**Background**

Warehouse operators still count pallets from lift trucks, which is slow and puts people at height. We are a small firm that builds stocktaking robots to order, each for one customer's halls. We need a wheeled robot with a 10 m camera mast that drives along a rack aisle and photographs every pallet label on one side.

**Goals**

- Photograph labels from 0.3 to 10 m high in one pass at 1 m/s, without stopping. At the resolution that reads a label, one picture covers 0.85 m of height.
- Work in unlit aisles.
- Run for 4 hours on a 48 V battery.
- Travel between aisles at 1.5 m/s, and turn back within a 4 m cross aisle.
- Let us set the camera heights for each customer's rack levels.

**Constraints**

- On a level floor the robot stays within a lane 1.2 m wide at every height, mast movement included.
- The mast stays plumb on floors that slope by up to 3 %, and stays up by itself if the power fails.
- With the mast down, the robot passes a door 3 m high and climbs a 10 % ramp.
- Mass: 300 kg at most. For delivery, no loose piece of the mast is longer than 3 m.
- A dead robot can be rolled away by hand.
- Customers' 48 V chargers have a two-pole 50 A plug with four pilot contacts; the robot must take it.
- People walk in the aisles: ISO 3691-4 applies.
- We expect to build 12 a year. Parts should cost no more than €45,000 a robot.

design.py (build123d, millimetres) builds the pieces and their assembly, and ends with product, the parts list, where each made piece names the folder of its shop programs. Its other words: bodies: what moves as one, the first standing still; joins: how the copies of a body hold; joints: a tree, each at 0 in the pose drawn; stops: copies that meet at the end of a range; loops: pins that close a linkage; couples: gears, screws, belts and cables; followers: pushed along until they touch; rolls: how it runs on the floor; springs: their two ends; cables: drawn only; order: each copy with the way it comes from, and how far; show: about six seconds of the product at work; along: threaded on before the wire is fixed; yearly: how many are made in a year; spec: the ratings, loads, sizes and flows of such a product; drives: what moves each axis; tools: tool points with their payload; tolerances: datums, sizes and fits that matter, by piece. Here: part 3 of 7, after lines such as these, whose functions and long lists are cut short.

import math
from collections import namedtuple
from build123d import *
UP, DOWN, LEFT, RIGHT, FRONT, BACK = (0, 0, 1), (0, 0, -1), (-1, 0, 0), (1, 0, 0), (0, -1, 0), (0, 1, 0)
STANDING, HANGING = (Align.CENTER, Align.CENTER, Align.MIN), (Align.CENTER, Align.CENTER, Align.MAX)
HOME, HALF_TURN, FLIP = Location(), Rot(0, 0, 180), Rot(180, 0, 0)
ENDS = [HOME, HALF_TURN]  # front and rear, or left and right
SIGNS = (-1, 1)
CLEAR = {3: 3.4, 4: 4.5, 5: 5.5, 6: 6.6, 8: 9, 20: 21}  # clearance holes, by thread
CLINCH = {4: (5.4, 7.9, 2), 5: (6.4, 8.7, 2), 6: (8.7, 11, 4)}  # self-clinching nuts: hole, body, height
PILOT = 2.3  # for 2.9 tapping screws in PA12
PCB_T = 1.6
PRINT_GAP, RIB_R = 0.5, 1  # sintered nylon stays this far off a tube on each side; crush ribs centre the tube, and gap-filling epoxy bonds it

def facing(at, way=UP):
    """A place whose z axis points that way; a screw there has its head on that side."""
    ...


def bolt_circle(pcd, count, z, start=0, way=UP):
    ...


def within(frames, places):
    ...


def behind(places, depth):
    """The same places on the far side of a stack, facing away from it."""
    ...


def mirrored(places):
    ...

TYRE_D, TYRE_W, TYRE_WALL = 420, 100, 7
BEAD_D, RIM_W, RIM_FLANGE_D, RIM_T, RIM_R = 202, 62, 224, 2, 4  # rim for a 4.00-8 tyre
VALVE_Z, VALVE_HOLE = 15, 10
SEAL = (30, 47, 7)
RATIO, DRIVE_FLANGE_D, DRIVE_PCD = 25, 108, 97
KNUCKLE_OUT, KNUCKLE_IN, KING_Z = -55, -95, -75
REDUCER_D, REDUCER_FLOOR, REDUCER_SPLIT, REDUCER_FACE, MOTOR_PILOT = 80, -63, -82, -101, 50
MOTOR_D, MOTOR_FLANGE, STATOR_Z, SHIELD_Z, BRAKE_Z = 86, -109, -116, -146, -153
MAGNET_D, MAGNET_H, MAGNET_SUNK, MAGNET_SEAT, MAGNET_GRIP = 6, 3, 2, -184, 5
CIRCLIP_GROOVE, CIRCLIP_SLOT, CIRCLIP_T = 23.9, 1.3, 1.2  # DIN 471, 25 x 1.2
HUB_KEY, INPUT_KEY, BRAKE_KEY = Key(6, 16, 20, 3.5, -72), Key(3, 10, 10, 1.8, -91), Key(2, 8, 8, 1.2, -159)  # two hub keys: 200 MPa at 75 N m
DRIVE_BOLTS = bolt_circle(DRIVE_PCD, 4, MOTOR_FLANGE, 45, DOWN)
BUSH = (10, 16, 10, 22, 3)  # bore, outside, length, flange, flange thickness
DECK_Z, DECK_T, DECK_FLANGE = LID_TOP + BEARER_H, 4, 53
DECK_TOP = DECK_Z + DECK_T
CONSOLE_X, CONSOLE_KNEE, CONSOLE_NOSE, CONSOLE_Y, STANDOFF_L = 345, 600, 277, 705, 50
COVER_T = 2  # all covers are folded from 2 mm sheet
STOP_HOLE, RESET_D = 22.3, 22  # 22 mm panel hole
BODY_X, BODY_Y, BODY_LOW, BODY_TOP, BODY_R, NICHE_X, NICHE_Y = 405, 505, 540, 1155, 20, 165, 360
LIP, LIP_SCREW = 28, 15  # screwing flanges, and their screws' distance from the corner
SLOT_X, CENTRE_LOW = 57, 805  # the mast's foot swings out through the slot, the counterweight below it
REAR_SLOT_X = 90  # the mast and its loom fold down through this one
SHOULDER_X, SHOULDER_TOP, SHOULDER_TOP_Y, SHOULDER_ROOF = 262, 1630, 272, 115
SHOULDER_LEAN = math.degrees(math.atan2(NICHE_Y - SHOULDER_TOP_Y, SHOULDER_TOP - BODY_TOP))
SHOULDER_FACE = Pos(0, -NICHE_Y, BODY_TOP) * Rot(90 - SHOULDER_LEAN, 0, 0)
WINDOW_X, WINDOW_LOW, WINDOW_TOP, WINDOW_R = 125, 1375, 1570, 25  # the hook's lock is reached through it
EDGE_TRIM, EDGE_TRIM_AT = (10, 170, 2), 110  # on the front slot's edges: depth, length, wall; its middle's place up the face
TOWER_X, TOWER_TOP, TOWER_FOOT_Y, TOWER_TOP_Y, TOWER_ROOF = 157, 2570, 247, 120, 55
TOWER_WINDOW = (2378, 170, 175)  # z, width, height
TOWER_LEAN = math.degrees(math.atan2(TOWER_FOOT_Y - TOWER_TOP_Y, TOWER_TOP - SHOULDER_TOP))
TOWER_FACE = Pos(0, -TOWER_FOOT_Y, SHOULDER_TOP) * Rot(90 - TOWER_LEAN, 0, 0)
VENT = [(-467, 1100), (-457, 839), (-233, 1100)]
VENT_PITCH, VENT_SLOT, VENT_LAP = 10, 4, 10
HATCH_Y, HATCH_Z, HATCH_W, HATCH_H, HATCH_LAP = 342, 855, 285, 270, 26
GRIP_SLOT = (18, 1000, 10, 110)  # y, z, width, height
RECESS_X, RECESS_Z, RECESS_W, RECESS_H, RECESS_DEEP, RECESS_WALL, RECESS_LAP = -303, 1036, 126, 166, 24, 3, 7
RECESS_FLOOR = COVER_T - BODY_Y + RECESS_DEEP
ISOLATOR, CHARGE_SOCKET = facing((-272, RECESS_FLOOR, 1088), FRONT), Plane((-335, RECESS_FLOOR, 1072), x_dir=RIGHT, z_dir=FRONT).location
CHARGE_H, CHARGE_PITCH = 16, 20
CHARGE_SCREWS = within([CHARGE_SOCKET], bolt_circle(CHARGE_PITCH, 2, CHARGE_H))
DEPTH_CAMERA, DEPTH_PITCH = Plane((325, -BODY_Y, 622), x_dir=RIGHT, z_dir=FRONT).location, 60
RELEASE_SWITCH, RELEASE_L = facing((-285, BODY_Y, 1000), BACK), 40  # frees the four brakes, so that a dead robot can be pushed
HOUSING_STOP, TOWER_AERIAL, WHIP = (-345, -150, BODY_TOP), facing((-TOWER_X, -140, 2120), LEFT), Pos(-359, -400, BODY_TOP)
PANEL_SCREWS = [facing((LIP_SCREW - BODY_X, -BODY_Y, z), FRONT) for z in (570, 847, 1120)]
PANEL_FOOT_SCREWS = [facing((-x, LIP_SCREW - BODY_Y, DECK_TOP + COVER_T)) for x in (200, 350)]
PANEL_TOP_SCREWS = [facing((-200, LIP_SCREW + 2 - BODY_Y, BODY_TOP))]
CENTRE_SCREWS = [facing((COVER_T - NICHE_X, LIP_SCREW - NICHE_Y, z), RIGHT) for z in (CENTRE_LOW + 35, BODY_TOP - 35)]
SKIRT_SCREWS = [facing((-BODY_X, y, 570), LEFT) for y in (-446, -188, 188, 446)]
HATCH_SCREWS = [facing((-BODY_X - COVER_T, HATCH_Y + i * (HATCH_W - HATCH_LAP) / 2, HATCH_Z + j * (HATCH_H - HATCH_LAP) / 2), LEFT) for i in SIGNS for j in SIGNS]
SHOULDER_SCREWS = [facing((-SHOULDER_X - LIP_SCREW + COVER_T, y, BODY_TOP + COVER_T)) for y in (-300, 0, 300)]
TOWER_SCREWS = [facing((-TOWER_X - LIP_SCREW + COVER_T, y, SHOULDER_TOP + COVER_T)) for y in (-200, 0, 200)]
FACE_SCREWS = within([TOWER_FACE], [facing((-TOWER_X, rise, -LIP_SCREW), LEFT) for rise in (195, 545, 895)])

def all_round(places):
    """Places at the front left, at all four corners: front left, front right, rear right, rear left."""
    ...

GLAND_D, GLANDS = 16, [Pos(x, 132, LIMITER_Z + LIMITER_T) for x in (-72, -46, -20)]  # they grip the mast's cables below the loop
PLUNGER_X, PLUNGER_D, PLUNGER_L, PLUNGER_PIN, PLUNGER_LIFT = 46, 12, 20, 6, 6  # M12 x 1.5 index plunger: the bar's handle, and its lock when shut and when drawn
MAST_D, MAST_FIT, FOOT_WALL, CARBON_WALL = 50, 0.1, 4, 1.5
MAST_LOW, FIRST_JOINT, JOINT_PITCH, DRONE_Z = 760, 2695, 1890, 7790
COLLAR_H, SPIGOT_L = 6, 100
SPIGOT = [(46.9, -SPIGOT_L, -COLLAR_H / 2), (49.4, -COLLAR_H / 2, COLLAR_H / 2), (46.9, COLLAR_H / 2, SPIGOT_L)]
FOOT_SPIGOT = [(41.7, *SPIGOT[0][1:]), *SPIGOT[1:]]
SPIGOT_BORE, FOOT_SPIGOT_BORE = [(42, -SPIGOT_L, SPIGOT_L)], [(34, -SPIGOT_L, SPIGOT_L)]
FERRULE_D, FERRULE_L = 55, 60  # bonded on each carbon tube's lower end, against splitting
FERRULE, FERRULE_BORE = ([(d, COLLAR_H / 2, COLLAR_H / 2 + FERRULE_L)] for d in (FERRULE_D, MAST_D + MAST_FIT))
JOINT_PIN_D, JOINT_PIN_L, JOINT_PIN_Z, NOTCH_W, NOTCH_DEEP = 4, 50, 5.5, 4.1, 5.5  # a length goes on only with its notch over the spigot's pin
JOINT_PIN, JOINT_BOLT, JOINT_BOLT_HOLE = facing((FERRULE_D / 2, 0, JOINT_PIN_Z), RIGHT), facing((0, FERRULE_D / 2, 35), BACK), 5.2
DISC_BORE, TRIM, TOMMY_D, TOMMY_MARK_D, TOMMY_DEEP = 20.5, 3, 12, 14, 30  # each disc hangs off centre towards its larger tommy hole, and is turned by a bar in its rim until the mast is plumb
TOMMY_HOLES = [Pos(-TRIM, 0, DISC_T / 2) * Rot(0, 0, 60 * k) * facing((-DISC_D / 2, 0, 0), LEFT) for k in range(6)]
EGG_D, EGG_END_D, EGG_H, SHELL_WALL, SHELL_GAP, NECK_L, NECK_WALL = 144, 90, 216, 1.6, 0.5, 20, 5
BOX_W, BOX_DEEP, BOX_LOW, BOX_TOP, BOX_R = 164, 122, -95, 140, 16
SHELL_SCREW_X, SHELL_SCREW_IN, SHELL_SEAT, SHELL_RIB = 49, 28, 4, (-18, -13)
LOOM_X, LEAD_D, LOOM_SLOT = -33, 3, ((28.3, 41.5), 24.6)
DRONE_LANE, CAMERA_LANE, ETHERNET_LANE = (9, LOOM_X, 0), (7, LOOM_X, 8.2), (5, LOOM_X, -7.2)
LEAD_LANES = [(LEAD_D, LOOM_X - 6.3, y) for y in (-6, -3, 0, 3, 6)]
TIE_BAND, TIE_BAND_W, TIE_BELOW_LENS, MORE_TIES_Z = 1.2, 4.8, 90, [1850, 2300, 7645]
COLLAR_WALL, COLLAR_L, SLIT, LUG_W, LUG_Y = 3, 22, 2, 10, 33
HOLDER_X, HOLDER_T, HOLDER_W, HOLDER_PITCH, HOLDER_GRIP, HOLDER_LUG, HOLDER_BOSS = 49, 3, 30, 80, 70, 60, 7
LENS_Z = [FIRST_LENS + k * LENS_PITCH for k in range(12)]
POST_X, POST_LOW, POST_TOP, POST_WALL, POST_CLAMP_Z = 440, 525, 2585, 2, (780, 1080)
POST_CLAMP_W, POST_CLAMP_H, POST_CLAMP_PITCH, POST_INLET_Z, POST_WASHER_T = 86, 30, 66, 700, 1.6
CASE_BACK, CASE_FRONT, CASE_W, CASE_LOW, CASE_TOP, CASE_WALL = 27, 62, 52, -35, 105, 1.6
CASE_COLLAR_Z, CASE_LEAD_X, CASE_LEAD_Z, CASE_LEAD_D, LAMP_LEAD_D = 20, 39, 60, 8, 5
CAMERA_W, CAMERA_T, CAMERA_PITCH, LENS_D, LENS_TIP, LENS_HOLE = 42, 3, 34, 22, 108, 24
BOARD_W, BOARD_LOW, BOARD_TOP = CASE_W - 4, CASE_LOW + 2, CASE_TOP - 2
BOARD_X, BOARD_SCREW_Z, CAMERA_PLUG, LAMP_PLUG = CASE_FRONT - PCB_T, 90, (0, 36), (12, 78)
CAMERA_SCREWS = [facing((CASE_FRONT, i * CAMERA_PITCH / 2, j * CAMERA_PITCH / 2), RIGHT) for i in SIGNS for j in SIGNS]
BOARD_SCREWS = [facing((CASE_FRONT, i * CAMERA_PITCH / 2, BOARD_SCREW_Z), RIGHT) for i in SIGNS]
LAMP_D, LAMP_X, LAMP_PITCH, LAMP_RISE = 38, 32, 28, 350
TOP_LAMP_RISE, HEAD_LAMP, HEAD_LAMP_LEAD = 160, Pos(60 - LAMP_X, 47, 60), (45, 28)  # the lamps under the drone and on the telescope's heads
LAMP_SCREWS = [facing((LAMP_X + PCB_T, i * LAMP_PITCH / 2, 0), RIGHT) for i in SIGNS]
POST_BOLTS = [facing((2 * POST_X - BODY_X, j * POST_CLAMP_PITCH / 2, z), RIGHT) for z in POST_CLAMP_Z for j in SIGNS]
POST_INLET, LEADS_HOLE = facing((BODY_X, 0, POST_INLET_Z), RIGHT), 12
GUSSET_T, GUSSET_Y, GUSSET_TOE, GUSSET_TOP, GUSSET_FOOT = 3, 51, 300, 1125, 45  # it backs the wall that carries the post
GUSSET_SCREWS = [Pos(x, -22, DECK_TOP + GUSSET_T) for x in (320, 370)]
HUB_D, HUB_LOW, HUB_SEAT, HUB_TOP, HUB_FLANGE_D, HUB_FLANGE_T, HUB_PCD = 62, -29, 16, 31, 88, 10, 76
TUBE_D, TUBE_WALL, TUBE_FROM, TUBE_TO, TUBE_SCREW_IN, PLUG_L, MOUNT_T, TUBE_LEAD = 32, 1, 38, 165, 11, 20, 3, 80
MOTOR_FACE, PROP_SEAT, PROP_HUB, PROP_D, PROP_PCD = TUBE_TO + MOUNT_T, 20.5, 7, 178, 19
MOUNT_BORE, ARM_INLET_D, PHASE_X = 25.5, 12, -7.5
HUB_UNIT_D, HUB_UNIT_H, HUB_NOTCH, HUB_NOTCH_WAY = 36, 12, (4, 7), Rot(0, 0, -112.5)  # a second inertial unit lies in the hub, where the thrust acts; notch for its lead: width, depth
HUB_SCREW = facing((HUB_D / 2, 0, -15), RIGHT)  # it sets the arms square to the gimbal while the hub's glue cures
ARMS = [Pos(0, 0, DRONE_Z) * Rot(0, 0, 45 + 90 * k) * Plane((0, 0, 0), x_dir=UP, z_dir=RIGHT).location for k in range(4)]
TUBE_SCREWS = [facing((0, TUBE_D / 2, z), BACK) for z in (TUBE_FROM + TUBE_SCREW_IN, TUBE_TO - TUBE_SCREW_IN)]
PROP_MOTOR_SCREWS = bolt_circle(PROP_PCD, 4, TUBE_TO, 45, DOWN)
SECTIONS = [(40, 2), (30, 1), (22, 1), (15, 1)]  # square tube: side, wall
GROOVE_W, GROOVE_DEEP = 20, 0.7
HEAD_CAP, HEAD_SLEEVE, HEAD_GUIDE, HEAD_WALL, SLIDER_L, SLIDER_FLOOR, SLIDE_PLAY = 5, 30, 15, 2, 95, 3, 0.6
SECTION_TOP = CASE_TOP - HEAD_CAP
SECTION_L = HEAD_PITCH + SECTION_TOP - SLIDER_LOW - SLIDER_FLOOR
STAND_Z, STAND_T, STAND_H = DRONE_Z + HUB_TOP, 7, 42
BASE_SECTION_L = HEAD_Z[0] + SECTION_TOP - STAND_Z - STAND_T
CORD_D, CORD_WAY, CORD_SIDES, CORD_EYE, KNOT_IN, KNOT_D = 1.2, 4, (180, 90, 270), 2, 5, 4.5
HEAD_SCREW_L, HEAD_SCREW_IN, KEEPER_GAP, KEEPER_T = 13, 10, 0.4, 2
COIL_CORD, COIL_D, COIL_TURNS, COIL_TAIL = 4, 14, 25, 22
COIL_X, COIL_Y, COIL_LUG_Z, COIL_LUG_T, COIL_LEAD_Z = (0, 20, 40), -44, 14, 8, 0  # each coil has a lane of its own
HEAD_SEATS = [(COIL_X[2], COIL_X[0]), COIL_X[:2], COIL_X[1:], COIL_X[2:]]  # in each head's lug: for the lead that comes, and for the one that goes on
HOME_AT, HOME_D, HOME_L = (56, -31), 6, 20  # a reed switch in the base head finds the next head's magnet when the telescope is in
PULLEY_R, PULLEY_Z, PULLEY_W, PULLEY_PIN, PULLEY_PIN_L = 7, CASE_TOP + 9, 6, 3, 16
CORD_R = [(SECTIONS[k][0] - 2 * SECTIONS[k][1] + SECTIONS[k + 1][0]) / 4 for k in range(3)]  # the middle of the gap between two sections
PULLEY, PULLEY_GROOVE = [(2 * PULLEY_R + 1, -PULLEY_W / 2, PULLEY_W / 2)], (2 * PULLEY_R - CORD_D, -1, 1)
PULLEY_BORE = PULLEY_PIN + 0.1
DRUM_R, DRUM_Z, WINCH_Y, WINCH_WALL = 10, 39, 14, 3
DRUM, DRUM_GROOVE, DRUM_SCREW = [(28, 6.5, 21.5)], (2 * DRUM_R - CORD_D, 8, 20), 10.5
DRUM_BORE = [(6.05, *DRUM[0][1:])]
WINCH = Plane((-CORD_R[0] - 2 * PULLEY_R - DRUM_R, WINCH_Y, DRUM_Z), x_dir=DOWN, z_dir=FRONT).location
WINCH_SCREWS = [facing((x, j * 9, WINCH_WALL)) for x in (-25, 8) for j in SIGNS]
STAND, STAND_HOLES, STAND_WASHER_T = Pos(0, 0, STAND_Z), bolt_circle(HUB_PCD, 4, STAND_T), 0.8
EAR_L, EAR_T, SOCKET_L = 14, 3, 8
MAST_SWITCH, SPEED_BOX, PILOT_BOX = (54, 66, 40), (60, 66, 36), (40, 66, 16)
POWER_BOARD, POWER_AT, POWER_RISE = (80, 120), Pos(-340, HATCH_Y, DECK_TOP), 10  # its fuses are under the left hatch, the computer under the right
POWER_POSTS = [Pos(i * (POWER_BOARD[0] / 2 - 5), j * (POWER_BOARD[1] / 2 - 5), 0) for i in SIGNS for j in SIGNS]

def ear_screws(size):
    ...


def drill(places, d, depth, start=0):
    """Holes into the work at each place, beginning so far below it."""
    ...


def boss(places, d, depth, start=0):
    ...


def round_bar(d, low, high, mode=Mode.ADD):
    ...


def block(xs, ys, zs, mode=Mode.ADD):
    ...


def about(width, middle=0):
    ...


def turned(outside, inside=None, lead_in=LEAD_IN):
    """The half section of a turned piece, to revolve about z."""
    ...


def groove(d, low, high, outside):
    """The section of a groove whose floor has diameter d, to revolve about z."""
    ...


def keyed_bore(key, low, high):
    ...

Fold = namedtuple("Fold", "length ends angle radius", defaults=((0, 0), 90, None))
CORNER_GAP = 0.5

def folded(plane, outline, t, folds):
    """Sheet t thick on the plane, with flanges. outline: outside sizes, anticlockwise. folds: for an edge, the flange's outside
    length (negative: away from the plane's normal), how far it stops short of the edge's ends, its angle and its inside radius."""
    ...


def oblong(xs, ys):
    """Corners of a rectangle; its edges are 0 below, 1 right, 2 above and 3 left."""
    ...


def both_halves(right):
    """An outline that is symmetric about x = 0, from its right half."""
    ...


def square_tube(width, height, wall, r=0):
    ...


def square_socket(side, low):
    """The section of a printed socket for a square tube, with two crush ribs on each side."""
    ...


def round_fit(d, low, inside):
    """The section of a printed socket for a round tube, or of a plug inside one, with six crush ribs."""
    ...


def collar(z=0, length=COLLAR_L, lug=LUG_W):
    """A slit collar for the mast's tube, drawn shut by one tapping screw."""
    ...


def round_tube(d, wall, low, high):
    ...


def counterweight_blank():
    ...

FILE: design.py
def make_counterweight():
    with BuildPart() as disc:
        add(counterweight_blank())
        drill(TOMMY_HOLES[:1], TOMMY_MARK_D, TOMMY_DEEP)
        drill(TOMMY_HOLES[1:], TOMMY_D, TOMMY_DEEP)
    return disc.part


def spigot(outside, inside):
    with BuildPart() as plug:
        revolve(turned(outside, inside), Axis.Z)
        drill([JOINT_PIN], JOINT_PIN_D, FERRULE_D)
        drill([JOINT_BOLT], JOINT_BOLT_HOLE, FERRULE_D)
    return plug.part


def make_foot_spigot():
    return spigot(FOOT_SPIGOT, FOOT_SPIGOT_BORE)


def make_spigot():
    return spigot(SPIGOT, SPIGOT_BORE)


def notch():
    with BuildSketch(Plane.YZ) as slot:
        with Locations((0, COLLAR_H / 2)):
            SlotOverall(2 * NOTCH_DEEP, NOTCH_W, rotation=90)
    return slot.sketch


def make_ferrule():
    with BuildPart() as ferrule:
        revolve(turned(FERRULE, FERRULE_BORE), Axis.Z)
        extrude(notch(), FERRULE_D, mode=Mode.SUBTRACT)
        drill([JOINT_BOLT], JOINT_BOLT_HOLE, FERRULE_D)
    return ferrule.part


def make_carbon_tube(top, screws=()):
    """About the joint below it; its supplier cuts it to length, notches and drills it."""
    with BuildPart() as tube:
        add(round_tube(MAST_D, CARBON_WALL, COLLAR_H / 2, top))
        extrude(notch(), FERRULE_D, mode=Mode.SUBTRACT)
        drill([JOINT_BOLT], JOINT_BOLT_HOLE, FERRULE_D)
        if screws:
            drill(screws, 3, HUB_D / 2)
    return tube.part


def shell_screws(low, high):
    """A half shell takes two screws on its +x side and gives two threads on the other."""
    return [facing((SHELL_SCREW_X, -SHELL_GAP - SHELL_SEAT, z), FRONT) for z in (low + SHELL_SCREW_IN, high - SHELL_SCREW_IN)]


def clamp_shell(outside, inside, low, high):
    """The front half of a joint's cover: two halves grip the tubes above and below the joint."""
    screws = shell_screws(low, high)
    with BuildPart() as shell:
        add(outside)
        add(inside, mode=Mode.SUBTRACT)
        for z, rise in ((low, 1), (high, -1)):
            round_bar(MAST_D + 2 * NECK_WALL, z, z + rise * NECK_L)
            for i in SIGNS:  # ribs from the neck to the screws' bosses
                block((i * MAST_D / 3, i * (SHELL_SCREW_X + 6)), SHELL_RIB, (z, z + rise * (SHELL_SCREW_IN + 5)))
        for x in (-SHELL_SCREW_X, SHELL_SCREW_X):
            for z, rise in ((low, 1), (high, -1)):
                block(about(12, x), (SHELL_RIB[0], 0), (z, z + rise * (SHELL_SCREW_IN + 6)))
        add(outside, mode=Mode.INTERSECT)
        block(about(2 * BOX_W), (-SHELL_GAP, BOX_W), (low - 1, high + 1), Mode.SUBTRACT)
        round_bar(MAST_D + MAST_FIT, low, high, Mode.SUBTRACT)
        for i in SIGNS:
            block([i * x for x in LOOM_SLOT[0]], about(LOOM_SLOT[1]), (low, high), Mode.SUBTRACT)
        drill(screws, CLEAR[3], SHELL_SEAT)
        drill(screws, 7, BOX_W, -BOX_W)
        drill(within([HALF_TURN], screws), PILOT, SHELL_SEAT + 14)
    return shell.part


def egg(less):
    with BuildPart() as body:
        with BuildSketch(Plane.XZ):
            with BuildLine():
                end, top = EGG_END_D / 2 - less, EGG_H / 2 - 1.5 * less
                ThreePointArc((end, -top), (EGG_D / 2 - less, 0), (end, top))
                Polyline((end, top), (0, top), (0, -top), (end, -top))
            make_face()
        revolve(axis=Axis.Z)
    return body.part


def make_joint_shell():
    return clamp_shell(egg(0), egg(SHELL_WALL), *about(EGG_H))


def junction_box(less):
    with BuildPart() as body:
        with BuildSketch(Plane.XY.offset(BOX_LOW + less)):
            RectangleRounded(BOX_W - 2 * less, BOX_DEEP - 2 * less, BOX_R - less)
        extrude(amount=BOX_TOP - BOX_LOW - 2 * less)
        fillet(body.edges().group_by(Axis.Z)[-1], BOX_R / 2 - less)
    return body.part


def make_junction_shell():
    return clamp_shell(junction_box(0), junction_box(SHELL_WALL + 0.8), BOX_LOW, BOX_TOP)


HOLDER_SEAT = Plane((-HOLDER_X, 0, 0), x_dir=FRONT, z_dir=LEFT).location


def make_unit_holder():
    """Carries a small unit on the mast's back; the loom passes behind its plate."""
    screws = within([HOLDER_SEAT], ear_screws(PILOT_BOX))
    with BuildPart() as holder:
        block((-HOLDER_X, HOLDER_T - HOLDER_X), about(HOLDER_W), about(HOLDER_PITCH + 12))
        for j in SIGNS:
            block((-HOLDER_X, -MAST_D / 3), (j * (HOLDER_W / 2 - HOLDER_T), j * HOLDER_W / 2), about(HOLDER_GRIP))
        collar(length=HOLDER_GRIP, lug=HOLDER_LUG)
        boss(screws, 8, HOLDER_BOSS, EAR_T)
        drill(screws, PILOT, EAR_T + HOLDER_BOSS)
    return holder.part


# Cameras and lamps


def camera_housing():
    """An open box on +x, with four bosses for camera and board and two for the board's top."""
    with BuildPart() as case:
        block((CASE_BACK, CASE_FRONT), about(CASE_W), (CASE_LOW, CASE_TOP))
        fillet(case.edges().filter_by(Axis.X), 3)
        block((CASE_BACK + CASE_WALL, CASE_FRONT), about(CASE_W - 2 * CASE_WALL), (CASE_LOW + CASE_WALL, CASE_TOP - CASE_WALL), Mode.SUBTRACT)
        boss(CAMERA_SCREWS, 6, BOARD_X - CAMERA_T - CASE_BACK - 1, PCB_T + CAMERA_T)
        boss(BOARD_SCREWS, 6, BOARD_X - CASE_BACK - 1, PCB_T)
        drill(CAMERA_SCREWS + BOARD_SCREWS, PILOT, 16)
        drill([facing((CASE_LEAD_X, -CASE_W / 2, CASE_LEAD_Z), FRONT), facing((CASE_BACK, 0, CASE_LEAD_Z), LEFT)], CASE_LEAD_D, CASE_WALL)
    return case.part


def make_camera_case():
    with BuildPart() as case:
        add(camera_housing())
        block((MAST_D / 3, CASE_BACK + 1), about(30), about(COLLAR_L, CASE_COLLAR_Z))
        collar(CASE_COLLAR_Z)
        drill([Pos(-LOOM_X, 0, CASE_TOP)], LAMP_LEAD_D, CASE_WALL)
    return case.part


CAMERA_BOARD_PLACE = Plane((BOARD_X, 0, 0), x_dir=BACK, z_dir=RIGHT).location


def make_camera_board():
    with BuildPart() as board:
        with BuildSketch():
            Polygon(*oblong(about(BOARD_W), (BOARD_LOW, BOARD_TOP)), align=None)
            Circle(LENS_HOLE / 2, mode=Mode.SUBTRACT)
            with GridLocations(CAMERA_PITCH, CAMERA_PITCH, 2, 2):
                Circle(1.6, mode=Mode.SUBTRACT)
            with Locations(*[(i * CAMERA_PITCH / 2, BOARD_SCREW_Z) for i in SIGNS]):
                Circle(1.6, mode=Mode.SUBTRACT)
        extrude(amount=PCB_T)
    return board.part


def make_lamp_holder():
    with BuildPart() as holder:
        block((MAST_D / 3, LAMP_X), about(LAMP_D - 2), about(10))
        collar()
        drill(LAMP_SCREWS, PILOT, 11)
    return holder.part


def make_lamp_board():
    with BuildPart() as board:
        round_bar(LAMP_D, 0, PCB_T)
        drill(bolt_circle(LAMP_PITCH, 2, PCB_T), 3.2, PCB_T)
    return board.part


POST_STACK = 2 * (POST_X - BODY_X) + COVER_T + GUSSET_T
POST_HOLES = [facing((MAST_D / 2, 0, z + CASE_LEAD_Z), RIGHT) for z in LENS_Z[:4]] + [facing((-MAST_D / 2, 0, POST_INLET_Z), LEFT)]


def make_camera_post():
    with BuildPart() as post:
        add(round_tube(MAST_D, POST_WALL, POST_LOW, POST_TOP))
        drill(POST_HOLES, LEADS_HOLE, 3 * POST_WALL)
    return post.part


def make_post_gusset():
    wall, step = BODY_X - COVER_T, DECK_Z + DECK_FLANGE + 5
    heel = wall - DECK_T - 9
    outline = [(GUSSET_TOE, DECK_TOP), (heel, DECK_TOP), (heel, step), (wall, step), (wall, GUSSET_TOP), (wall - 40, GUSSET_TOP), (GUSSET_TOE, step)]
    with BuildPart() as gusset:
        add(folded(Plane.XZ.offset(GUSSET_Y - GUSSET_T), outline, GUSSET_T, {0: Fold(-GUSSET_FOOT), 3: Fold(-2 * GUSSET_Y)}))
        drill(POST_BOLTS, CLINCH[6][0], POST_STACK)
        drill([POST_INLET], 2 * LEADS_HOLE, COVER_T + GUSSET_T)
        drill(GUSSET_SCREWS, CLEAR[5], GUSSET_T)
    return gusset.part


def make_post_clamp():
    with BuildPart() as clamp:
        block((SHELL_GAP, POST_X - BODY_X), about(POST_CLAMP_W), about(POST_CLAMP_H))
        fillet(clamp.edges().filter_by(Axis.X), 4)
        round_bar(MAST_D + MAST_FIT, *about(POST_CLAMP_H), Mode.SUBTRACT)
        drill(within([Pos(-POST_X, 0, -POST_CLAMP_Z[0])], POST_BOLTS[:2]), CLEAR[6], MAST_D)
    return clamp.part


# Drone and telescope


def make_drone_hub():
    arms = within([Pos(0, 0, -DRONE_Z)], ARMS)
    with BuildPart() as hub:
        round_bar(HUB_D, HUB_LOW, HUB_TOP)
        round_bar(HUB_FLANGE_D, HUB_TOP - HUB_FLANGE_T, HUB_TOP)
        with Locations(*arms):
            round_bar(TUBE_D + 2, 0, TUBE_FROM)
        for arm in arms:
            extrude(arm * round_fit(TUBE_D - 2 * TUBE_WALL, TUBE_FROM, inside=True), PLUG_L)
        with Locations(*arms):
            round_bar(TUBE_D / 2, HUB_D / 2, TUBE_FROM + PLUG_L, Mode.SUBTRACT)
        extrude(round_fit(MAST_D, HUB_LOW, inside=False), HUB_SEAT - HUB_LOW, mode=Mode.SUBTRACT)
        round_bar(MAST_D - 8, HUB_LOW, HUB_TOP, Mode.SUBTRACT)
        drill(within(arms, TUBE_SCREWS[:1]), CLEAR[3], TUBE_D)
        drill([HUB_SCREW], PILOT, HUB_D / 2)
        with Locations(HUB_NOTCH_WAY):
            block((0, HUB_FLANGE_D), about(HUB_NOTCH[0]), (HUB_TOP - HUB_NOTCH[1], HUB_TOP), Mode.SUBTRACT)
        drill(within([Pos(0, 0, HUB_TOP)], STAND_HOLES), CLEAR[4], STAND_T + HUB_FLANGE_T)
    return hub.part


ARM_INLET = [facing((-TUBE_D / 2, 0, TUBE_LEAD), LEFT)]


def make_drone_arm():
    with BuildPart() as arm:
        add(round_tube(TUBE_D, TUBE_WALL, TUBE_FROM, TUBE_TO))
        drill(TUBE_SCREWS, CLEAR[3], TUBE_D)
        drill(ARM_INLET, ARM_INLET_D, TUBE_D / 2)
    return arm.part


def make_motor_mount():
    with BuildPart() as mount:
        round_bar(TUBE_D, TUBE_TO, MOTOR_FACE)
        extrude(round_fit(TUBE_D - 2 * TUBE_WALL, TUBE_TO - PLUG_L, inside=True), PLUG_L)
        round_bar(MOUNT_BORE, TUBE_TO - PLUG_L, TUBE_TO, Mode.SUBTRACT)
        round_bar(8, TUBE_TO, MOTOR_FACE, Mode.SUBTRACT)
        drill(PROP_MOTOR_SCREWS, CLEAR[3], MOUNT_T)
        block((PHASE_X - 2.7, 0), about(5.4), (TUBE_TO, MOTOR_FACE), Mode.SUBTRACT)  # for the motor's leads
        drill(TUBE_SCREWS[1:], CLEAR[3], TUBE_D)
    return mount.part


def make_telescope_stand():
    side = SECTIONS[0][0]
    with BuildPart() as stand:
        round_bar(HUB_FLANGE_D, 0, STAND_T)
        block(about(side + 6), about(side + 6), (0, STAND_H))
        block((WINCH.position.X - 16, -side / 2), (WINCH_Y - WINCH_WALL, WINCH_Y), (0, DRUM_Z + 32))  # the winch's wall
        extrude(square_socket(side, STAND_T), DRUM_Z + 32, mode=Mode.SUBTRACT)
        drill(STAND_HOLES, CLEAR[4], STAND_T)
        drill(within([WINCH], WINCH_SCREWS), CLEAR[3], WINCH_WALL)
        drill([WINCH * Pos(0, 0, WINCH_WALL)], 11, WINCH_WALL)
    return stand.part

def head_screws(k, top=SECTION_TOP):
    """On the two sides that neither the camera nor the cord takes; they hold in long bosses and pin the section's wall, and their tips end short of the next section."""
    seat = SECTIONS[k + 1][0] / 2 + SLIDE_PLAY + 0.1 + HEAD_SCREW_L
    return [Rot(0, 0, side) * facing((seat, 0, top - HEAD_SCREW_IN), RIGHT) for side in CORD_SIDES if side != CORD_SIDES[k]]


def base_profile():
    half, edge = SECTIONS[0][0] / 2, GROOVE_W / 2
    face = [(half, -half), (half, -edge), (half - GROOVE_DEEP, GROOVE_DEEP - edge), (half - GROOVE_DEEP, edge - GROOVE_DEEP), (half, edge)]
    return [(x * c - y * s, x * s + y * c) for c, s in ((1, 0), (0, 1), (-1, 0), (0, -1)) for x, y in face], oblong(*[about(2 * (half - SECTIONS[0][1]))] * 2)


def make_base_section():
    outside, inside = base_profile()
    with BuildPart() as section:
        with BuildSketch():
            Polygon(*outside, align=None)
            Polygon(*inside, align=None, mode=Mode.SUBTRACT)
        extrude(amount=BASE_SECTION_L)
        drill(head_screws(0, BASE_SECTION_L), PILOT, HEAD_SCREW_L)
    return section.part


def sliding_section(k):
    with BuildPart() as section:
        extrude(square_tube(SECTIONS[k][0], *SECTIONS[k]), SECTION_L)
        if k < 3:
            drill(head_screws(k, SECTION_L), PILOT, HEAD_SCREW_L)
    return section.part


def make_lower_section():
    return sliding_section(1)


def make_middle_section():
    return sliding_section(2)


def make_top_section():
    return sliding_section(3)


def slider(k):
    """Bonded on the foot of section k; it runs in the section below and stops under that one's head."""
    side, (outer, wall) = SECTIONS[k][0], SECTIONS[k - 1]
    with BuildPart() as shoe:
        block(*[about(outer - 2 * wall - SLIDE_PLAY)] * 2, (0, SLIDER_L))
        chamfer(shoe.edges().group_by(Axis.Z)[0], 1)
        extrude(square_socket(side, SLIDER_FLOOR), SLIDER_L, mode=Mode.SUBTRACT)
        with Locations(Rot(0, 0, CORD_SIDES[k - 1])):
            block((side / 2 - 1, outer), about(CORD_WAY), (0, SLIDER_L), Mode.SUBTRACT)
            eye = side / 2 - KNOT_IN  # the cord comes down the slot; its knot goes up through a keyhole and is drawn over this eye
            drill([Pos(eye, 0, SLIDER_FLOOR)], CORD_EYE, SLIDER_FLOOR)
            drill([Pos(eye - KNOT_IN, 0, SLIDER_FLOOR)], KNOT_D, SLIDER_FLOOR)
            block((eye - KNOT_IN, eye), about(CORD_D + 0.3), (0, SLIDER_FLOOR), Mode.SUBTRACT)
    return shoe.part


def make_lower_slider():
    return slider(1)


def make_middle_slider():
    return slider(2)


def make_top_slider():
    return slider(3)


def pulley_place(k):
    return Rot(0, 0, CORD_SIDES[k]) * facing((CORD_R[k] + PULLEY_R, 0, PULLEY_Z), BACK)


def head(k):
    """On the mouth of section k: camera case, lamp bracket, the coils' lug, guide for the next section, pulley cheeks, and the eye of the cord after it.
    The top one is bonded; the others are screwed, so that the telescope comes apart for new cords."""
    side, wall = SECTIONS[k]
    outer, low, keeper = side + 2 * PRINT_GAP + 2 * HEAD_WALL, SECTION_TOP - HEAD_SLEEVE, PULLEY_Z + PULLEY[0][0] / 2 + KEEPER_GAP
    lamp_x, lamp_y, lamp_z = (HEAD_LAMP * Pos(LAMP_X, 0, 0)).position
    with BuildPart() as cap:
        add(camera_housing())
        block(about(outer), about(outer), (low, CASE_TOP))
        block((side / 2, CASE_BACK + 1), about(min(outer, 30)), (low, CASE_TOP))
        block((lamp_x - 10, lamp_x), (CASE_W / 2 - 1, lamp_y + LAMP_D / 2 - 1), about(10, lamp_z))
        drill(within([HEAD_LAMP], LAMP_SCREWS), PILOT, 11)
        drill([facing((HEAD_LAMP_LEAD[0], CASE_W / 2, HEAD_LAMP_LEAD[1]), BACK)], LAMP_LEAD_D, CASE_WALL)
        block((min(HEAD_SEATS[k]) - 6, COIL_X[-1] + 6), (COIL_Y - 5, 1 - CASE_W / 2), (COIL_LUG_Z, COIL_LUG_Z + COIL_LUG_T))
        for x in HEAD_SEATS[k]:  # a cord is pressed in through the slit, and bonded
            drill([Pos(x, COIL_Y, COIL_LUG_Z + COIL_LUG_T)], COIL_CORD + 0.1, COIL_LUG_T)
            block(about(COIL_CORD - 1, x), (COIL_Y - 5, COIL_Y), (COIL_LUG_Z, COIL_LUG_Z + COIL_LUG_T), Mode.SUBTRACT)
        if k < 3:
            drill([facing((CASE_LEAD_X - 4, -CASE_W / 2, COIL_LEAD_Z), FRONT)], CASE_LEAD_D, CASE_WALL)
        if k < 2:
            lug = (CASE_TOP - HOME_L, CASE_TOP) if k == 0 else (CASE_LOW, CASE_LOW + MAGNET_H + 5)
            block(about(10, HOME_AT[0]), (HOME_AT[1] - 5, 1 - CASE_W / 2), lug)
            drill([facing((*HOME_AT, lug[0]), DOWN)], HOME_D + 0.1, (HOME_L, MAGNET_H)[k])
            eye = CORD_R[k + 1] + 2 * PULLEY_R
            with Locations(Rot(0, 0, CORD_SIDES[k + 1])):
                block((side / 2, eye + 4), about(8), (SECTION_TOP, CASE_TOP))
            drill([Rot(0, 0, CORD_SIDES[k + 1]) * Pos(eye, 0, CASE_TOP)], CORD_EYE, HEAD_CAP)
        if k < 3:
            cheeks = (CORD_R[k] + 1, CORD_R[k] + PULLEY_R + 5)
            with Locations(Rot(0, 0, CORD_SIDES[k])):
                for j in SIGNS:
                    block(cheeks, (j * (PULLEY_W + 0.6) / 2, j * PULLEY_PIN_L / 2), (SECTION_TOP - 10, keeper))
                block(cheeks, about(PULLEY_PIN_L), (keeper, keeper + KEEPER_T))  # keeps a slack cord in the pulley's groove
            drill([pulley_place(k) * Pos(0, 0, PULLEY_PIN_L / 2)], PULLEY_BORE, PULLEY_PIN_L)
            boss(head_screws(k), 7, HEAD_SCREW_L - 2)
        extrude(square_socket(side, low - 1), HEAD_SLEEVE + 1, mode=Mode.SUBTRACT)
        if k < 3:
            block(*[about(side - 2 * wall - 2 * PRINT_GAP)] * 2, (SECTION_TOP - HEAD_GUIDE, SECTION_TOP))
            block(*[about(SECTIONS[k + 1][0] + SLIDE_PLAY)] * 2, (low, CASE_TOP), Mode.SUBTRACT)
            with Locations(Rot(0, 0, CORD_SIDES[k])):
                block((0, side / 2 - wall), about(CORD_WAY), (low, CASE_TOP), Mode.SUBTRACT)
            drill(head_screws(k), PILOT, HEAD_SCREW_L + 1)
    return cap.part


def make_base_head():
    return head(0)


def make_lower_head():
    return head(1)


def make_middle_head():
    return head(2)


def make_top_head():
    return head(3)


def make_pulley():
    with BuildPart() as pulley:
        revolve(turned(PULLEY, lead_in=0.2), Axis.Z)
        round_bar(PULLEY_BORE, *about(PULLEY_W), Mode.SUBTRACT)
        revolve(groove(*PULLEY_GROOVE, PULLEY[0][0]), Axis.Z, mode=Mode.SUBTRACT)
    return pulley.part


DRUM_SET_SCREW = facing((DRUM_GROOVE[0] / 2, 0, DRUM_SCREW), RIGHT)
DRUM_EYE = Pos(-DRUM_R - 1.2, 0, DRUM[0][2])  # the cord is knotted outside this flange


def make_drum():
    with BuildPart() as drum:
        revolve(turned(DRUM, DRUM_BORE, 0.3), Axis.Z)
        revolve(groove(*DRUM_GROOVE, DRUM[0][0]), Axis.Z, mode=Mode.SUBTRACT)
        drill([DRUM_SET_SCREW], 3, DRUM_GROOVE[0] / 2)
        drill([DRUM_EYE], CORD_EYE, DRUM[0][2] - DRUM_GROOVE[2])
    return drum.part


# Covers


LEFT_WALL, FRONT_WALL = Plane.YZ.offset(-BODY_X), Plane.XZ.offset(BODY_Y - COVER_T)


def housing():
    """Side and top of the left housing."""
    with BuildPart() as wrap:
        add(folded(LEFT_WALL, oblong(about(2 * (BODY_Y - COVER_T)), (BODY_LOW, BODY_TOP)), COVER_T, {1: Fold(LIP), 3: Fold(LIP), 2: Fold(BODY_X - NICHE_X, radius=BODY_R - COVER_T)}))
        with BuildSketch(LEFT_WALL) as openings:
            Polygon(*VENT, align=None)
            fillet(openings.vertices(), 3)
            with Locations(GRIP_SLOT[:2]):
                SlotOverall(GRIP_SLOT[3], GRIP_SLOT[2], rotation=90)
            with Locations((HATCH_Y, HATCH_Z)):
                RectangleRounded(HATCH_W - 2 * HATCH_LAP, HATCH_H - 2 * HATCH_LAP, 10)
        extrude(amount=COVER_T, mode=Mode.SUBTRACT)
        drill(SKIRT_SCREWS + all_round(PANEL_TOP_SCREWS), CLEAR[4], COVER_T)
        drill(all_round(PANEL_SCREWS) + SHOULDER_SCREWS + HATCH_SCREWS, CLINCH[4][0], 2 * COVER_T)
    return wrap.part


def make_left_housing():
    with BuildPart() as wrap:
        add(housing())
        drill([WHIP], CLEAR[6], COVER_T)
        drill([Pos(HOUSING_STOP)], STOP_HOLE, COVER_T)
    return wrap.part


def make_right_housing():
    with BuildPart() as wrap:
        add(mirror(housing(), Plane.YZ, mode=Mode.PRIVATE))
        drill(POST_BOLTS, CLEAR[6], POST_STACK)
        drill([POST_INLET], LEADS_HOLE, COVER_T)
    return wrap.part


def make_hatch():
    with BuildPart() as hatch:
        with BuildSketch(LEFT_WALL.offset(-COVER_T)):
            with Locations((HATCH_Y, HATCH_Z)):
                RectangleRounded(HATCH_W, HATCH_H, 8)
        extrude(amount=COVER_T)
        drill(HATCH_SCREWS, CLEAR[4], COVER_T)
    return hatch.part


def make_grille():
    """Centred on x = 0, so that it serves both housings."""
    (front, top), (tip, low), (back, _) = VENT
    with BuildPart() as grille:
        with BuildSketch(Plane.YZ):
            Polygon(*VENT, align=None)
            offset(amount=VENT_LAP)
            for z in range(top - VENT_PITCH, low + 2 * VENT_PITCH, -VENT_PITCH):
                ends = [tip + (y - tip) * (z - low) / (top - low) for y in (front, back)]
                with Locations((sum(ends) / 2, z)):
                    SlotOverall(ends[1] - ends[0] - VENT_SLOT, VENT_SLOT, mode=Mode.SUBTRACT)
        extrude(amount=COVER_T / 2, both=True)
    return grille.part


def end_panel():
    """End and inner return of a housing, at the front left."""
    top = BODY_TOP - COVER_T
    folds = {0: Fold(-LIP, (BODY_R, 0)), 1: Fold(NICHE_Y - LIP - BODY_Y), 2: Fold(-LIP - 2, (0, 2 * BODY_R + 5))}
    with BuildPart() as panel:
        add(folded(FRONT_WALL, oblong((-BODY_X, -NICHE_X), (DECK_TOP, top)), COVER_T, folds))
        block((-BODY_X, BODY_R - BODY_X), (-BODY_Y, COVER_T - BODY_Y), (BODY_TOP - BODY_R, BODY_TOP), Mode.SUBTRACT)
        with BuildSketch(FRONT_WALL):
            with Locations((BODY_R - BODY_X, BODY_TOP - BODY_R)):
                Circle(BODY_R)
        extrude(amount=COVER_T)
        drill(PANEL_SCREWS + PANEL_FOOT_SCREWS, CLEAR[4], COVER_T)
        drill(PANEL_TOP_SCREWS + CENTRE_SCREWS, CLINCH[4][0], 2 * COVER_T)
    return panel.part


def make_front_left_panel():
    with BuildPart() as panel:
        add(end_panel())
        with BuildSketch(FRONT_WALL):
            with Locations((RECESS_X, RECESS_Z)):
                RectangleRounded(RECESS_W, RECESS_H, 6)
        extrude(amount=COVER_T, mode=Mode.SUBTRACT)
    return panel.part


DEPTH_SCREWS = behind(within([DEPTH_CAMERA], bolt_circle(DEPTH_PITCH, 2, 0)), COVER_T)


def make_front_right_panel():
    with BuildPart() as panel:
        add(mirror(end_panel(), Plane.YZ, mode=Mode.PRIVATE))
        drill(DEPTH_SCREWS, CLEAR[4], COVER_T)
        drill([DEPTH_CAMERA], 12, COVER_T)
    return panel.part


def make_rear_right_panel():
    return end_panel()


def make_rear_left_panel():
    with BuildPart() as panel:
        add(mirror(end_panel(), Plane.YZ, mode=Mode.PRIVATE))
        drill([HALF_TURN * RELEASE_SWITCH], STOP_HOLE, COVER_T)
    return panel.part


def make_centre_panel():
    with BuildPart() as panel:
        add(folded(Plane.XZ.offset(NICHE_Y - COVER_T), oblong((-NICHE_X, -SLOT_X), (CENTRE_LOW, BODY_TOP)), COVER_T, {3: Fold(-LIP)}))
        drill(CENTRE_SCREWS, CLEAR[4], COVER_T)
    return panel.part


def make_recess():
    face, back = COVER_T - BODY_Y, RECESS_FLOOR + RECESS_WALL
    with BuildPart() as tray:
        for more, depth, mode in ((RECESS_LAP, RECESS_WALL, Mode.ADD), (RECESS_WALL, back - face, Mode.ADD), (0, RECESS_DEEP, Mode.SUBTRACT)):
            with BuildSketch(FRONT_WALL):
                with Locations((RECESS_X, RECESS_Z)):
                    RectangleRounded(RECESS_W + 2 * more, RECESS_H + 2 * more, 6 + more)
            extrude(amount=-depth, mode=mode)
        drill([ISOLATOR], STOP_HOLE, RECESS_WALL)
        boss(CHARGE_SCREWS, 8, 10, CHARGE_H)
        drill(CHARGE_SCREWS, PILOT, CHARGE_H + 10)
        drill([CHARGE_SOCKET * Pos(0, 15, 0)], 12, RECESS_WALL)
    return tray.part


def make_left_shoulder():
    outline = both_halves([(NICHE_Y, BODY_TOP), (SHOULDER_TOP_Y, SHOULDER_TOP)])
    folds = {3: Fold(-LIP), 0: Fold(SHOULDER_X - REAR_SLOT_X), 1: Fold(SHOULDER_ROOF), 2: Fold(SHOULDER_X - CORNER_GAP)}
    low, top = ((z - BODY_TOP) / math.cos(math.radians(SHOULDER_LEAN)) for z in (WINDOW_LOW, WINDOW_TOP))
    with BuildPart() as half:
        add(folded(Plane.YZ.offset(-SHOULDER_X), outline, COVER_T, folds))
        with BuildSketch(Plane(SHOULDER_FACE)):
            with Locations((0, (low + top) / 2)):
                RectangleRounded(2 * WINDOW_X, top - low, WINDOW_R)
            Rectangle(2 * SLOT_X, low + top)
        extrude(amount=-COVER_T, mode=Mode.SUBTRACT)
        drill(SHOULDER_SCREWS, CLEAR[4], COVER_T)
        drill(TOWER_SCREWS, CLINCH[4][0], 2 * COVER_T)
    return half.part


def make_right_shoulder():
    with BuildPart() as half:
        add(mirror(make_left_shoulder(), Plane.YZ, mode=Mode.PRIVATE))
    return half.part


def make_left_tower_side():
    """Its rear return leaves the slot through which the mast folds down."""
    wall = Plane.YZ.offset(-TOWER_X)
    with BuildPart() as side:
        add(folded(wall, both_halves([(TOWER_FOOT_Y, SHOULDER_TOP), (TOWER_TOP_Y, TOWER_TOP)]), COVER_T, {3: Fold(-LIP), 0: Fold(TOWER_X - REAR_SLOT_X), 1: Fold(TOWER_ROOF, (0, 3))}))
        with BuildSketch(wall):
            with Locations((0, TOWER_WINDOW[0])):
                RectangleRounded(*TOWER_WINDOW[1:], 8)
        extrude(amount=COVER_T, mode=Mode.SUBTRACT)
        drill(TOWER_SCREWS + FACE_SCREWS, CLEAR[4], COVER_T)
        drill([TOWER_AERIAL], CLEAR[6], COVER_T)
    return side.part


def make_right_tower_side():
    with BuildPart() as side:
        add(mirror(make_left_tower_side(), Plane.YZ, mode=Mode.PRIVATE))
    return side.part


def make_tower_front():
    length, side = (TOWER_TOP - SHOULDER_TOP) / math.cos(math.radians(TOWER_LEAN)), Fold(-LIP, (8, 8))
    folds = {0: Fold(SHOULDER_TOP_Y - TOWER_FOOT_Y, (6, 6), 90 - TOWER_LEAN), 1: side, 3: side}
    with BuildPart() as front:
        add(folded(Plane(TOWER_FACE).offset(-COVER_T), oblong(about(2 * (TOWER_X - COVER_T)), (1, length)), COVER_T, folds))
        drill(FACE_SCREWS + mirrored(FACE_SCREWS), CLINCH[4][0], 2 * COVER_T)
    return front.part


def make_power_board():
    with BuildPart() as board:
        block(about(POWER_BOARD[0]), about(POWER_BOARD[1]), (0, PCB_T))
        drill(POWER_POSTS, 3.2, PCB_T, -PCB_T)
    return board.part


# Bought parts


def hex_socket(across, top, depth):
    with BuildSketch(Plane.XY.offset(top - depth)) as socket:
        RegularPolygon(across / 2, 6, major_radius=False)
    return socket.sketch


def make_cap_screw(d, length):
    across, key = {3: (5.5, 2.5), 4: (7, 3), 5: (8.5, 4), 6: (10, 5), 8: (13, 6)}[d]
    with BuildPart() as screw:
        with BuildSketch(Plane.XZ):
            Polygon((0, -length), (0.38 * d, -length), (d / 2, 0.12 * d - length), (d / 2, 0), (across / 2, 0), (across / 2, 0.9 * d), (across / 2 - 0.1 * d, d), (0, d), align=None)
        revolve(axis=Axis.Z)
        extrude(hex_socket(key, d, 0.55 * d), d, mode=Mode.SUBTRACT)
    return screw.part


def make_button_screw(d, length):
    across, key = {3: (5.7, 2), 4: (7.6, 2.5), 5: (9.5, 3), 6: (10.5, 4), 8: (14, 5)}[d]
    with BuildPart() as screw:
        with BuildSketch(Plane.XZ):
            Polygon((0, -length), (0.38 * d, -length), (d / 2, 0.12 * d - length), (d / 2, 0), (across / 2, 0), (across / 2, 0.08 * d), (0.39 * across, 0.34 * d), (0.22 * across, 0.55 * d), (0, 0.55 * d), align=None)
        revolve(axis=Axis.Z)
        extrude(hex_socket(key, 0.55 * d, 0.33 * d), d, mode=Mode.SUBTRACT)
    return screw.part


def make_tapping_screw(length):
    with BuildPart() as screw:
        with BuildSketch(Plane.XZ):
            Polygon((0, -length), (0.3, -length), (1.45, 2.3 - length), (1.45, 0), (2.75, 0), (2.75, 1.4), (1.8, 2.4), (0, 2.4), align=None)
        revolve(axis=Axis.Z)
        for turn in (0, 90):
            with Locations(Location((0, 0, 2.4), (0, 0, turn))):
                Box(2.8, 0.6, 2.4, mode=Mode.SUBTRACT)
    return screw.part


def make_shoulder_screw(d, length):
    """ISO 7379; the shoulder is drawn 0.2 long, within its tolerance, and that is the joint's end play."""
    thread, reach, head, height, key = {10: (8, 13, 16, 7, 5), 12: (10, 16, 18, 8, 6)}[d]
    under = length + 0.2
    with BuildPart() as screw:
        revolve(turned([(thread, -reach, -3), (0.78 * thread, -3, 0), (d - 0.02, 0, under), (head, under, under + height)], lead_in=0.3), Axis.Z)
        extrude(hex_socket(key, under + height, 0.6 * height), height, mode=Mode.SUBTRACT)
    return screw.part


def make_plain_pin(d, low, high):
    with BuildPart() as pin:
        revolve(turned([(d, low, high)], lead_in=min(0.1 * d, 0.6)), Axis.Z)
    return pin.part


def make_nut(d, across, height):
    with BuildPart() as nut:
        extrude(hex_socket(across, height, height), height)
        round_bar(d, 0, height, Mode.SUBTRACT)
    return nut.part


def make_flange_nut():
    """DIN 6923, M20."""
    with BuildPart() as nut:
        add(make_nut(20, 30, 20))
        revolve(turned([(42.8, 0, 3)], [(20, 0, 3)], 0.3), Axis.Z)
    return nut.part


def make_wing_screw():
    """DIN 316, M4 x 8."""
    with BuildPart() as screw:
        Cone(4, 3.5, 4.6, align=STANDING)
        with BuildSketch(Plane.XZ):
            Polygon(*both_halves([(3.4, 1.8), (7.6, 4.8), (10, 9.3), (6.8, 10.5), (3, 4.6)]), align=None)
        extrude(amount=1.15, both=True)
        round_bar(4, -8, 0)
    return screw.part


def make_plunger_body():
    with BuildPart() as body:
        extrude(hex_socket(14, 7, 7), 7)
        revolve(turned([(PLUNGER_D, -PLUNGER_L, 0)]), Axis.Z)
        round_bar(PLUNGER_PIN + 0.06, -PLUNGER_L, 7, Mode.SUBTRACT)
    return body.part


def make_plunger_pin():
    with BuildPart() as pin:
        revolve(turned([(PLUNGER_PIN - 0.02, -PLUNGER_L - PLUNGER_LIFT, 7), (15, 7, 22), (25, 22, 31)]), Axis.Z)
    return pin.part


def make_gland():
    with BuildPart() as gland:
        revolve(turned([(GLAND_D, -8, 0), (21, 0, 3.5), (GLAND_D - 1, 3.5, 5.5), (21, 5.5, 25)], [(DRONE_LANE[0] + 0.4, -8, 25)], 0.4), Axis.Z)
    return gland.part


def make_cable_tie():
    """Round the mast and its loom."""
    with BuildSketch() as bundle:
        Circle(MAST_D / 2 + MAST_FIT / 2)
        for d, x, y in (CAMERA_LANE, ETHERNET_LANE, LEAD_LANES[0], LEAD_LANES[-1]):
            with Locations((x, y)):
                Circle(d / 2)
        make_hull()
    with BuildPart() as tie:
        with BuildSketch():
            add(bundle.sketch)
            offset(amount=TIE_BAND)
            with Locations((LEAD_LANES[0][1] - LEAD_D / 2 - 2.5, 0)):
                Rectangle(4, 7)  # its head
            add(bundle.sketch, mode=Mode.SUBTRACT)
        extrude(amount=TIE_BAND_W)
    return tie.part


def make_washer(bore, outside, t):
    return round_tube(outside, (outside - bore) / 2, 0, t)


def make_clinch_nut(d):
    shank, body, height = CLINCH[d]
    with BuildPart() as nut:
        round_bar(shank, -0.9, 0)
        round_bar(body, 0, height)
        round_bar(d, -0.9, height, Mode.SUBTRACT)
    return nut.part


def make_grommet(hole, t):
    """Its flange lies on z = 0, and its lip springs out behind a sheet t thick."""
    r, bore = hole / 2, hole / 2 - 1.5
    with BuildPart() as grommet:
        with BuildSketch(Plane.XZ):
            Polygon((bore, 1.5), (bore, -t - 2), (r - 0.5, -t - 2), (r + 0.6, -t - 0.3), (r + 0.6, -t), (r, -t), (r, 0), (r + 2, 0), (r + 2, 1.5), align=None)
        revolve(axis=Axis.Z)
    return grommet.part


def make_edge_trim():
    deep, length, wall = EDGE_TRIM
    with BuildPart() as trim:
        block((-wall, deep - wall), about(length), (-COVER_T - wall, wall))
        fillet(trim.edges().filter_by(Axis.Y).group_by(Axis.X)[0], wall)
        block((0, deep), about(length), (-COVER_T, 0), Mode.SUBTRACT)
    return trim.part


def make_standoff():
    with BuildPart() as standoff:
        extrude(hex_socket(8, STANDOFF_L, STANDOFF_L), STANDOFF_L)
        drill([Pos(0, 0, STANDOFF_L), FLIP], 5, 12)
    return standoff.part


def make_male_standoff():
    with BuildPart() as standoff:
        extrude(hex_socket(5.5, POWER_RISE, POWER_RISE), POWER_RISE)
        round_bar(3, -6, 0)
        round_bar(3, POWER_RISE - 6, POWER_RISE, Mode.SUBTRACT)
    return standoff.part


def make_bearing_ring(size, outer):
    bore, outside, width = size
    split = bore + 0.32 * (outside - bore)
    with BuildPart() as ring:
        revolve(turned([(outside if outer else split, 0, width)], [(split + 0.6 if outer else bore, 0, width)], 0.3), Axis.Z)
    return ring.part


def make_shaft_seal():
    r, outer, w = SEAL[0] / 2, SEAL[1] / 2, SEAL[2]
    with BuildPart() as seal:
        with BuildSketch(Plane.XZ):
            Polygon((r + 1.5, 0), (outer - 0.6, 0), (outer, 0.7), (outer, w - 0.7), (outer - 0.6, w), (outer - 2.2, w), (outer - 2.2, 2), (r + 2.2, 2), (r + 2.2, w - 0.4), (r + 1.6, w - 0.4), (r, 5), (r + 1.4, 2), align=None)
        revolve(axis=Axis.Z)
    return seal.part


def make_circlip():
    inner = CIRCLIP_GROOVE / 2
    with BuildPart() as ring:
        with BuildSketch():
            with Locations((0, 0.6)):
                Circle(inner + 2.4)
            with Locations((-4.1, -inner - 1), (4.1, -inner - 1)):
                RectangleRounded(4, 5.6, 0.5)
            Circle(inner, mode=Mode.SUBTRACT)
            Rectangle(4.2, 2 * inner, align=(Align.CENTER, Align.MAX), mode=Mode.SUBTRACT)
            with Locations((-4.1, -inner - 1.8), (4.1, -inner - 1.8)):
                Circle(1, mode=Mode.SUBTRACT)
        extrude(amount=CIRCLIP_T)
    return ring.part


def make_key(key):
    with BuildPart() as bar:
        with BuildSketch():
            SlotOverall(key.length, key.width)
        extrude(amount=key.width)
        chamfer(bar.edges().group_by(Axis.Z)[0], 0.05 * key.width)
    return bar.part


def make_bush():
    bore, outside, length, flange, t = BUSH
    with BuildPart() as bush:
        revolve(turned([(outside + 0.04, t - length, 0), (flange, 0, t)], [(bore + 0.03, t - length, t)], 0.4), Axis.Z)
    return bush.part


TYRE_MIDDLE, TYRE_TALL = (TYRE_D + BEAD_D) / 4, (TYRE_D - BEAD_D) / 2


def make_tyre():
    r = 0.47 * TYRE_W
    with BuildPart() as tyre:
        with BuildSketch(Plane.XZ):
            with Locations((TYRE_MIDDLE, 0)):
                RectangleRounded(TYRE_TALL, TYRE_W, r)
            with Locations((BEAD_D / 2 + 10, 0)):
                RectangleRounded(20, RIM_W, RIM_R)  # the beads
            with Locations((TYRE_MIDDLE, 0)):
                RectangleRounded(TYRE_TALL - 2 * TYRE_WALL, TYRE_W - 1.4 * TYRE_WALL, r - TYRE_WALL, mode=Mode.SUBTRACT)
            with Locations((BEAD_D / 2 + 8, 0)):
                Rectangle(20, 2 * VALVE_Z + 12, mode=Mode.SUBTRACT)
            with Locations(*[(BEAD_D / 2 + 4, j * RIM_W) for j in SIGNS]):
                Rectangle(16, RIM_W, mode=Mode.SUBTRACT)  # room for the rim's flanges
            for j in SIGNS:
                for turn in (7, 25, 43):  # the ribbed tread
                    with Locations((TYRE_D / 2 - r + r * math.cos(math.radians(turn)), j * (TYRE_W / 2 - r + r * math.sin(math.radians(turn))))):
                        Rectangle(TYRE_WALL, 3.5, rotation=j * turn, mode=Mode.SUBTRACT)
        revolve(axis=Axis.Z)
    return tyre.part


def make_inner_tube():
    tall, wide = TYRE_TALL - 2 * TYRE_WALL - 0.8, TYRE_W - 1.4 * TYRE_WALL - 0.8
    with BuildPart() as tube:
        with BuildSketch(Plane.XZ):
            with Locations((TYRE_MIDDLE, 0)):
                RectangleRounded(tall, wide, 0.47 * wide)
                RectangleRounded(tall - 4, wide - 4, 0.47 * wide - 2, mode=Mode.SUBTRACT)
        revolve(axis=Axis.Z)
        boss([facing((BEAD_D / 2 - 22, 0, VALVE_Z), LEFT)], 8, 33)  # valve
    return tube.part


def make_reducer_case():
    with BuildPart() as case:
        revolve(turned([(DRIVE_FLANGE_D, REDUCER_FACE, KNUCKLE_IN), (REDUCER_D - 0.05, KNUCKLE_IN, REDUCER_FLOOR - 1)],
                       [(MOTOR_PILOT, REDUCER_FACE, REDUCER_FACE + 2), (32.1, REDUCER_FACE + 2, REDUCER_SPLIT - 0.1), (36.1, REDUCER_SPLIT - 0.1, REDUCER_FLOOR - 1)]), Axis.Z)
        drill(DRIVE_BOLTS, CLEAR[6], KNUCKLE_IN - MOTOR_FLANGE)
    return case.part


def keyed_hub(d, key, low, high, sides=(HOME,)):
    with BuildPart() as hub:
        round_bar(d, low, high)
        with Locations(*sides):
            keyed_bore(key, low, high)
    return hub.part


def make_reducer_output():
    return keyed_hub(36, HUB_KEY, REDUCER_SPLIT, REDUCER_FLOOR - 1, ENDS)


def make_reducer_input():
    return keyed_hub(32, INPUT_KEY, REDUCER_FACE + 3, REDUCER_SPLIT - 0.2)
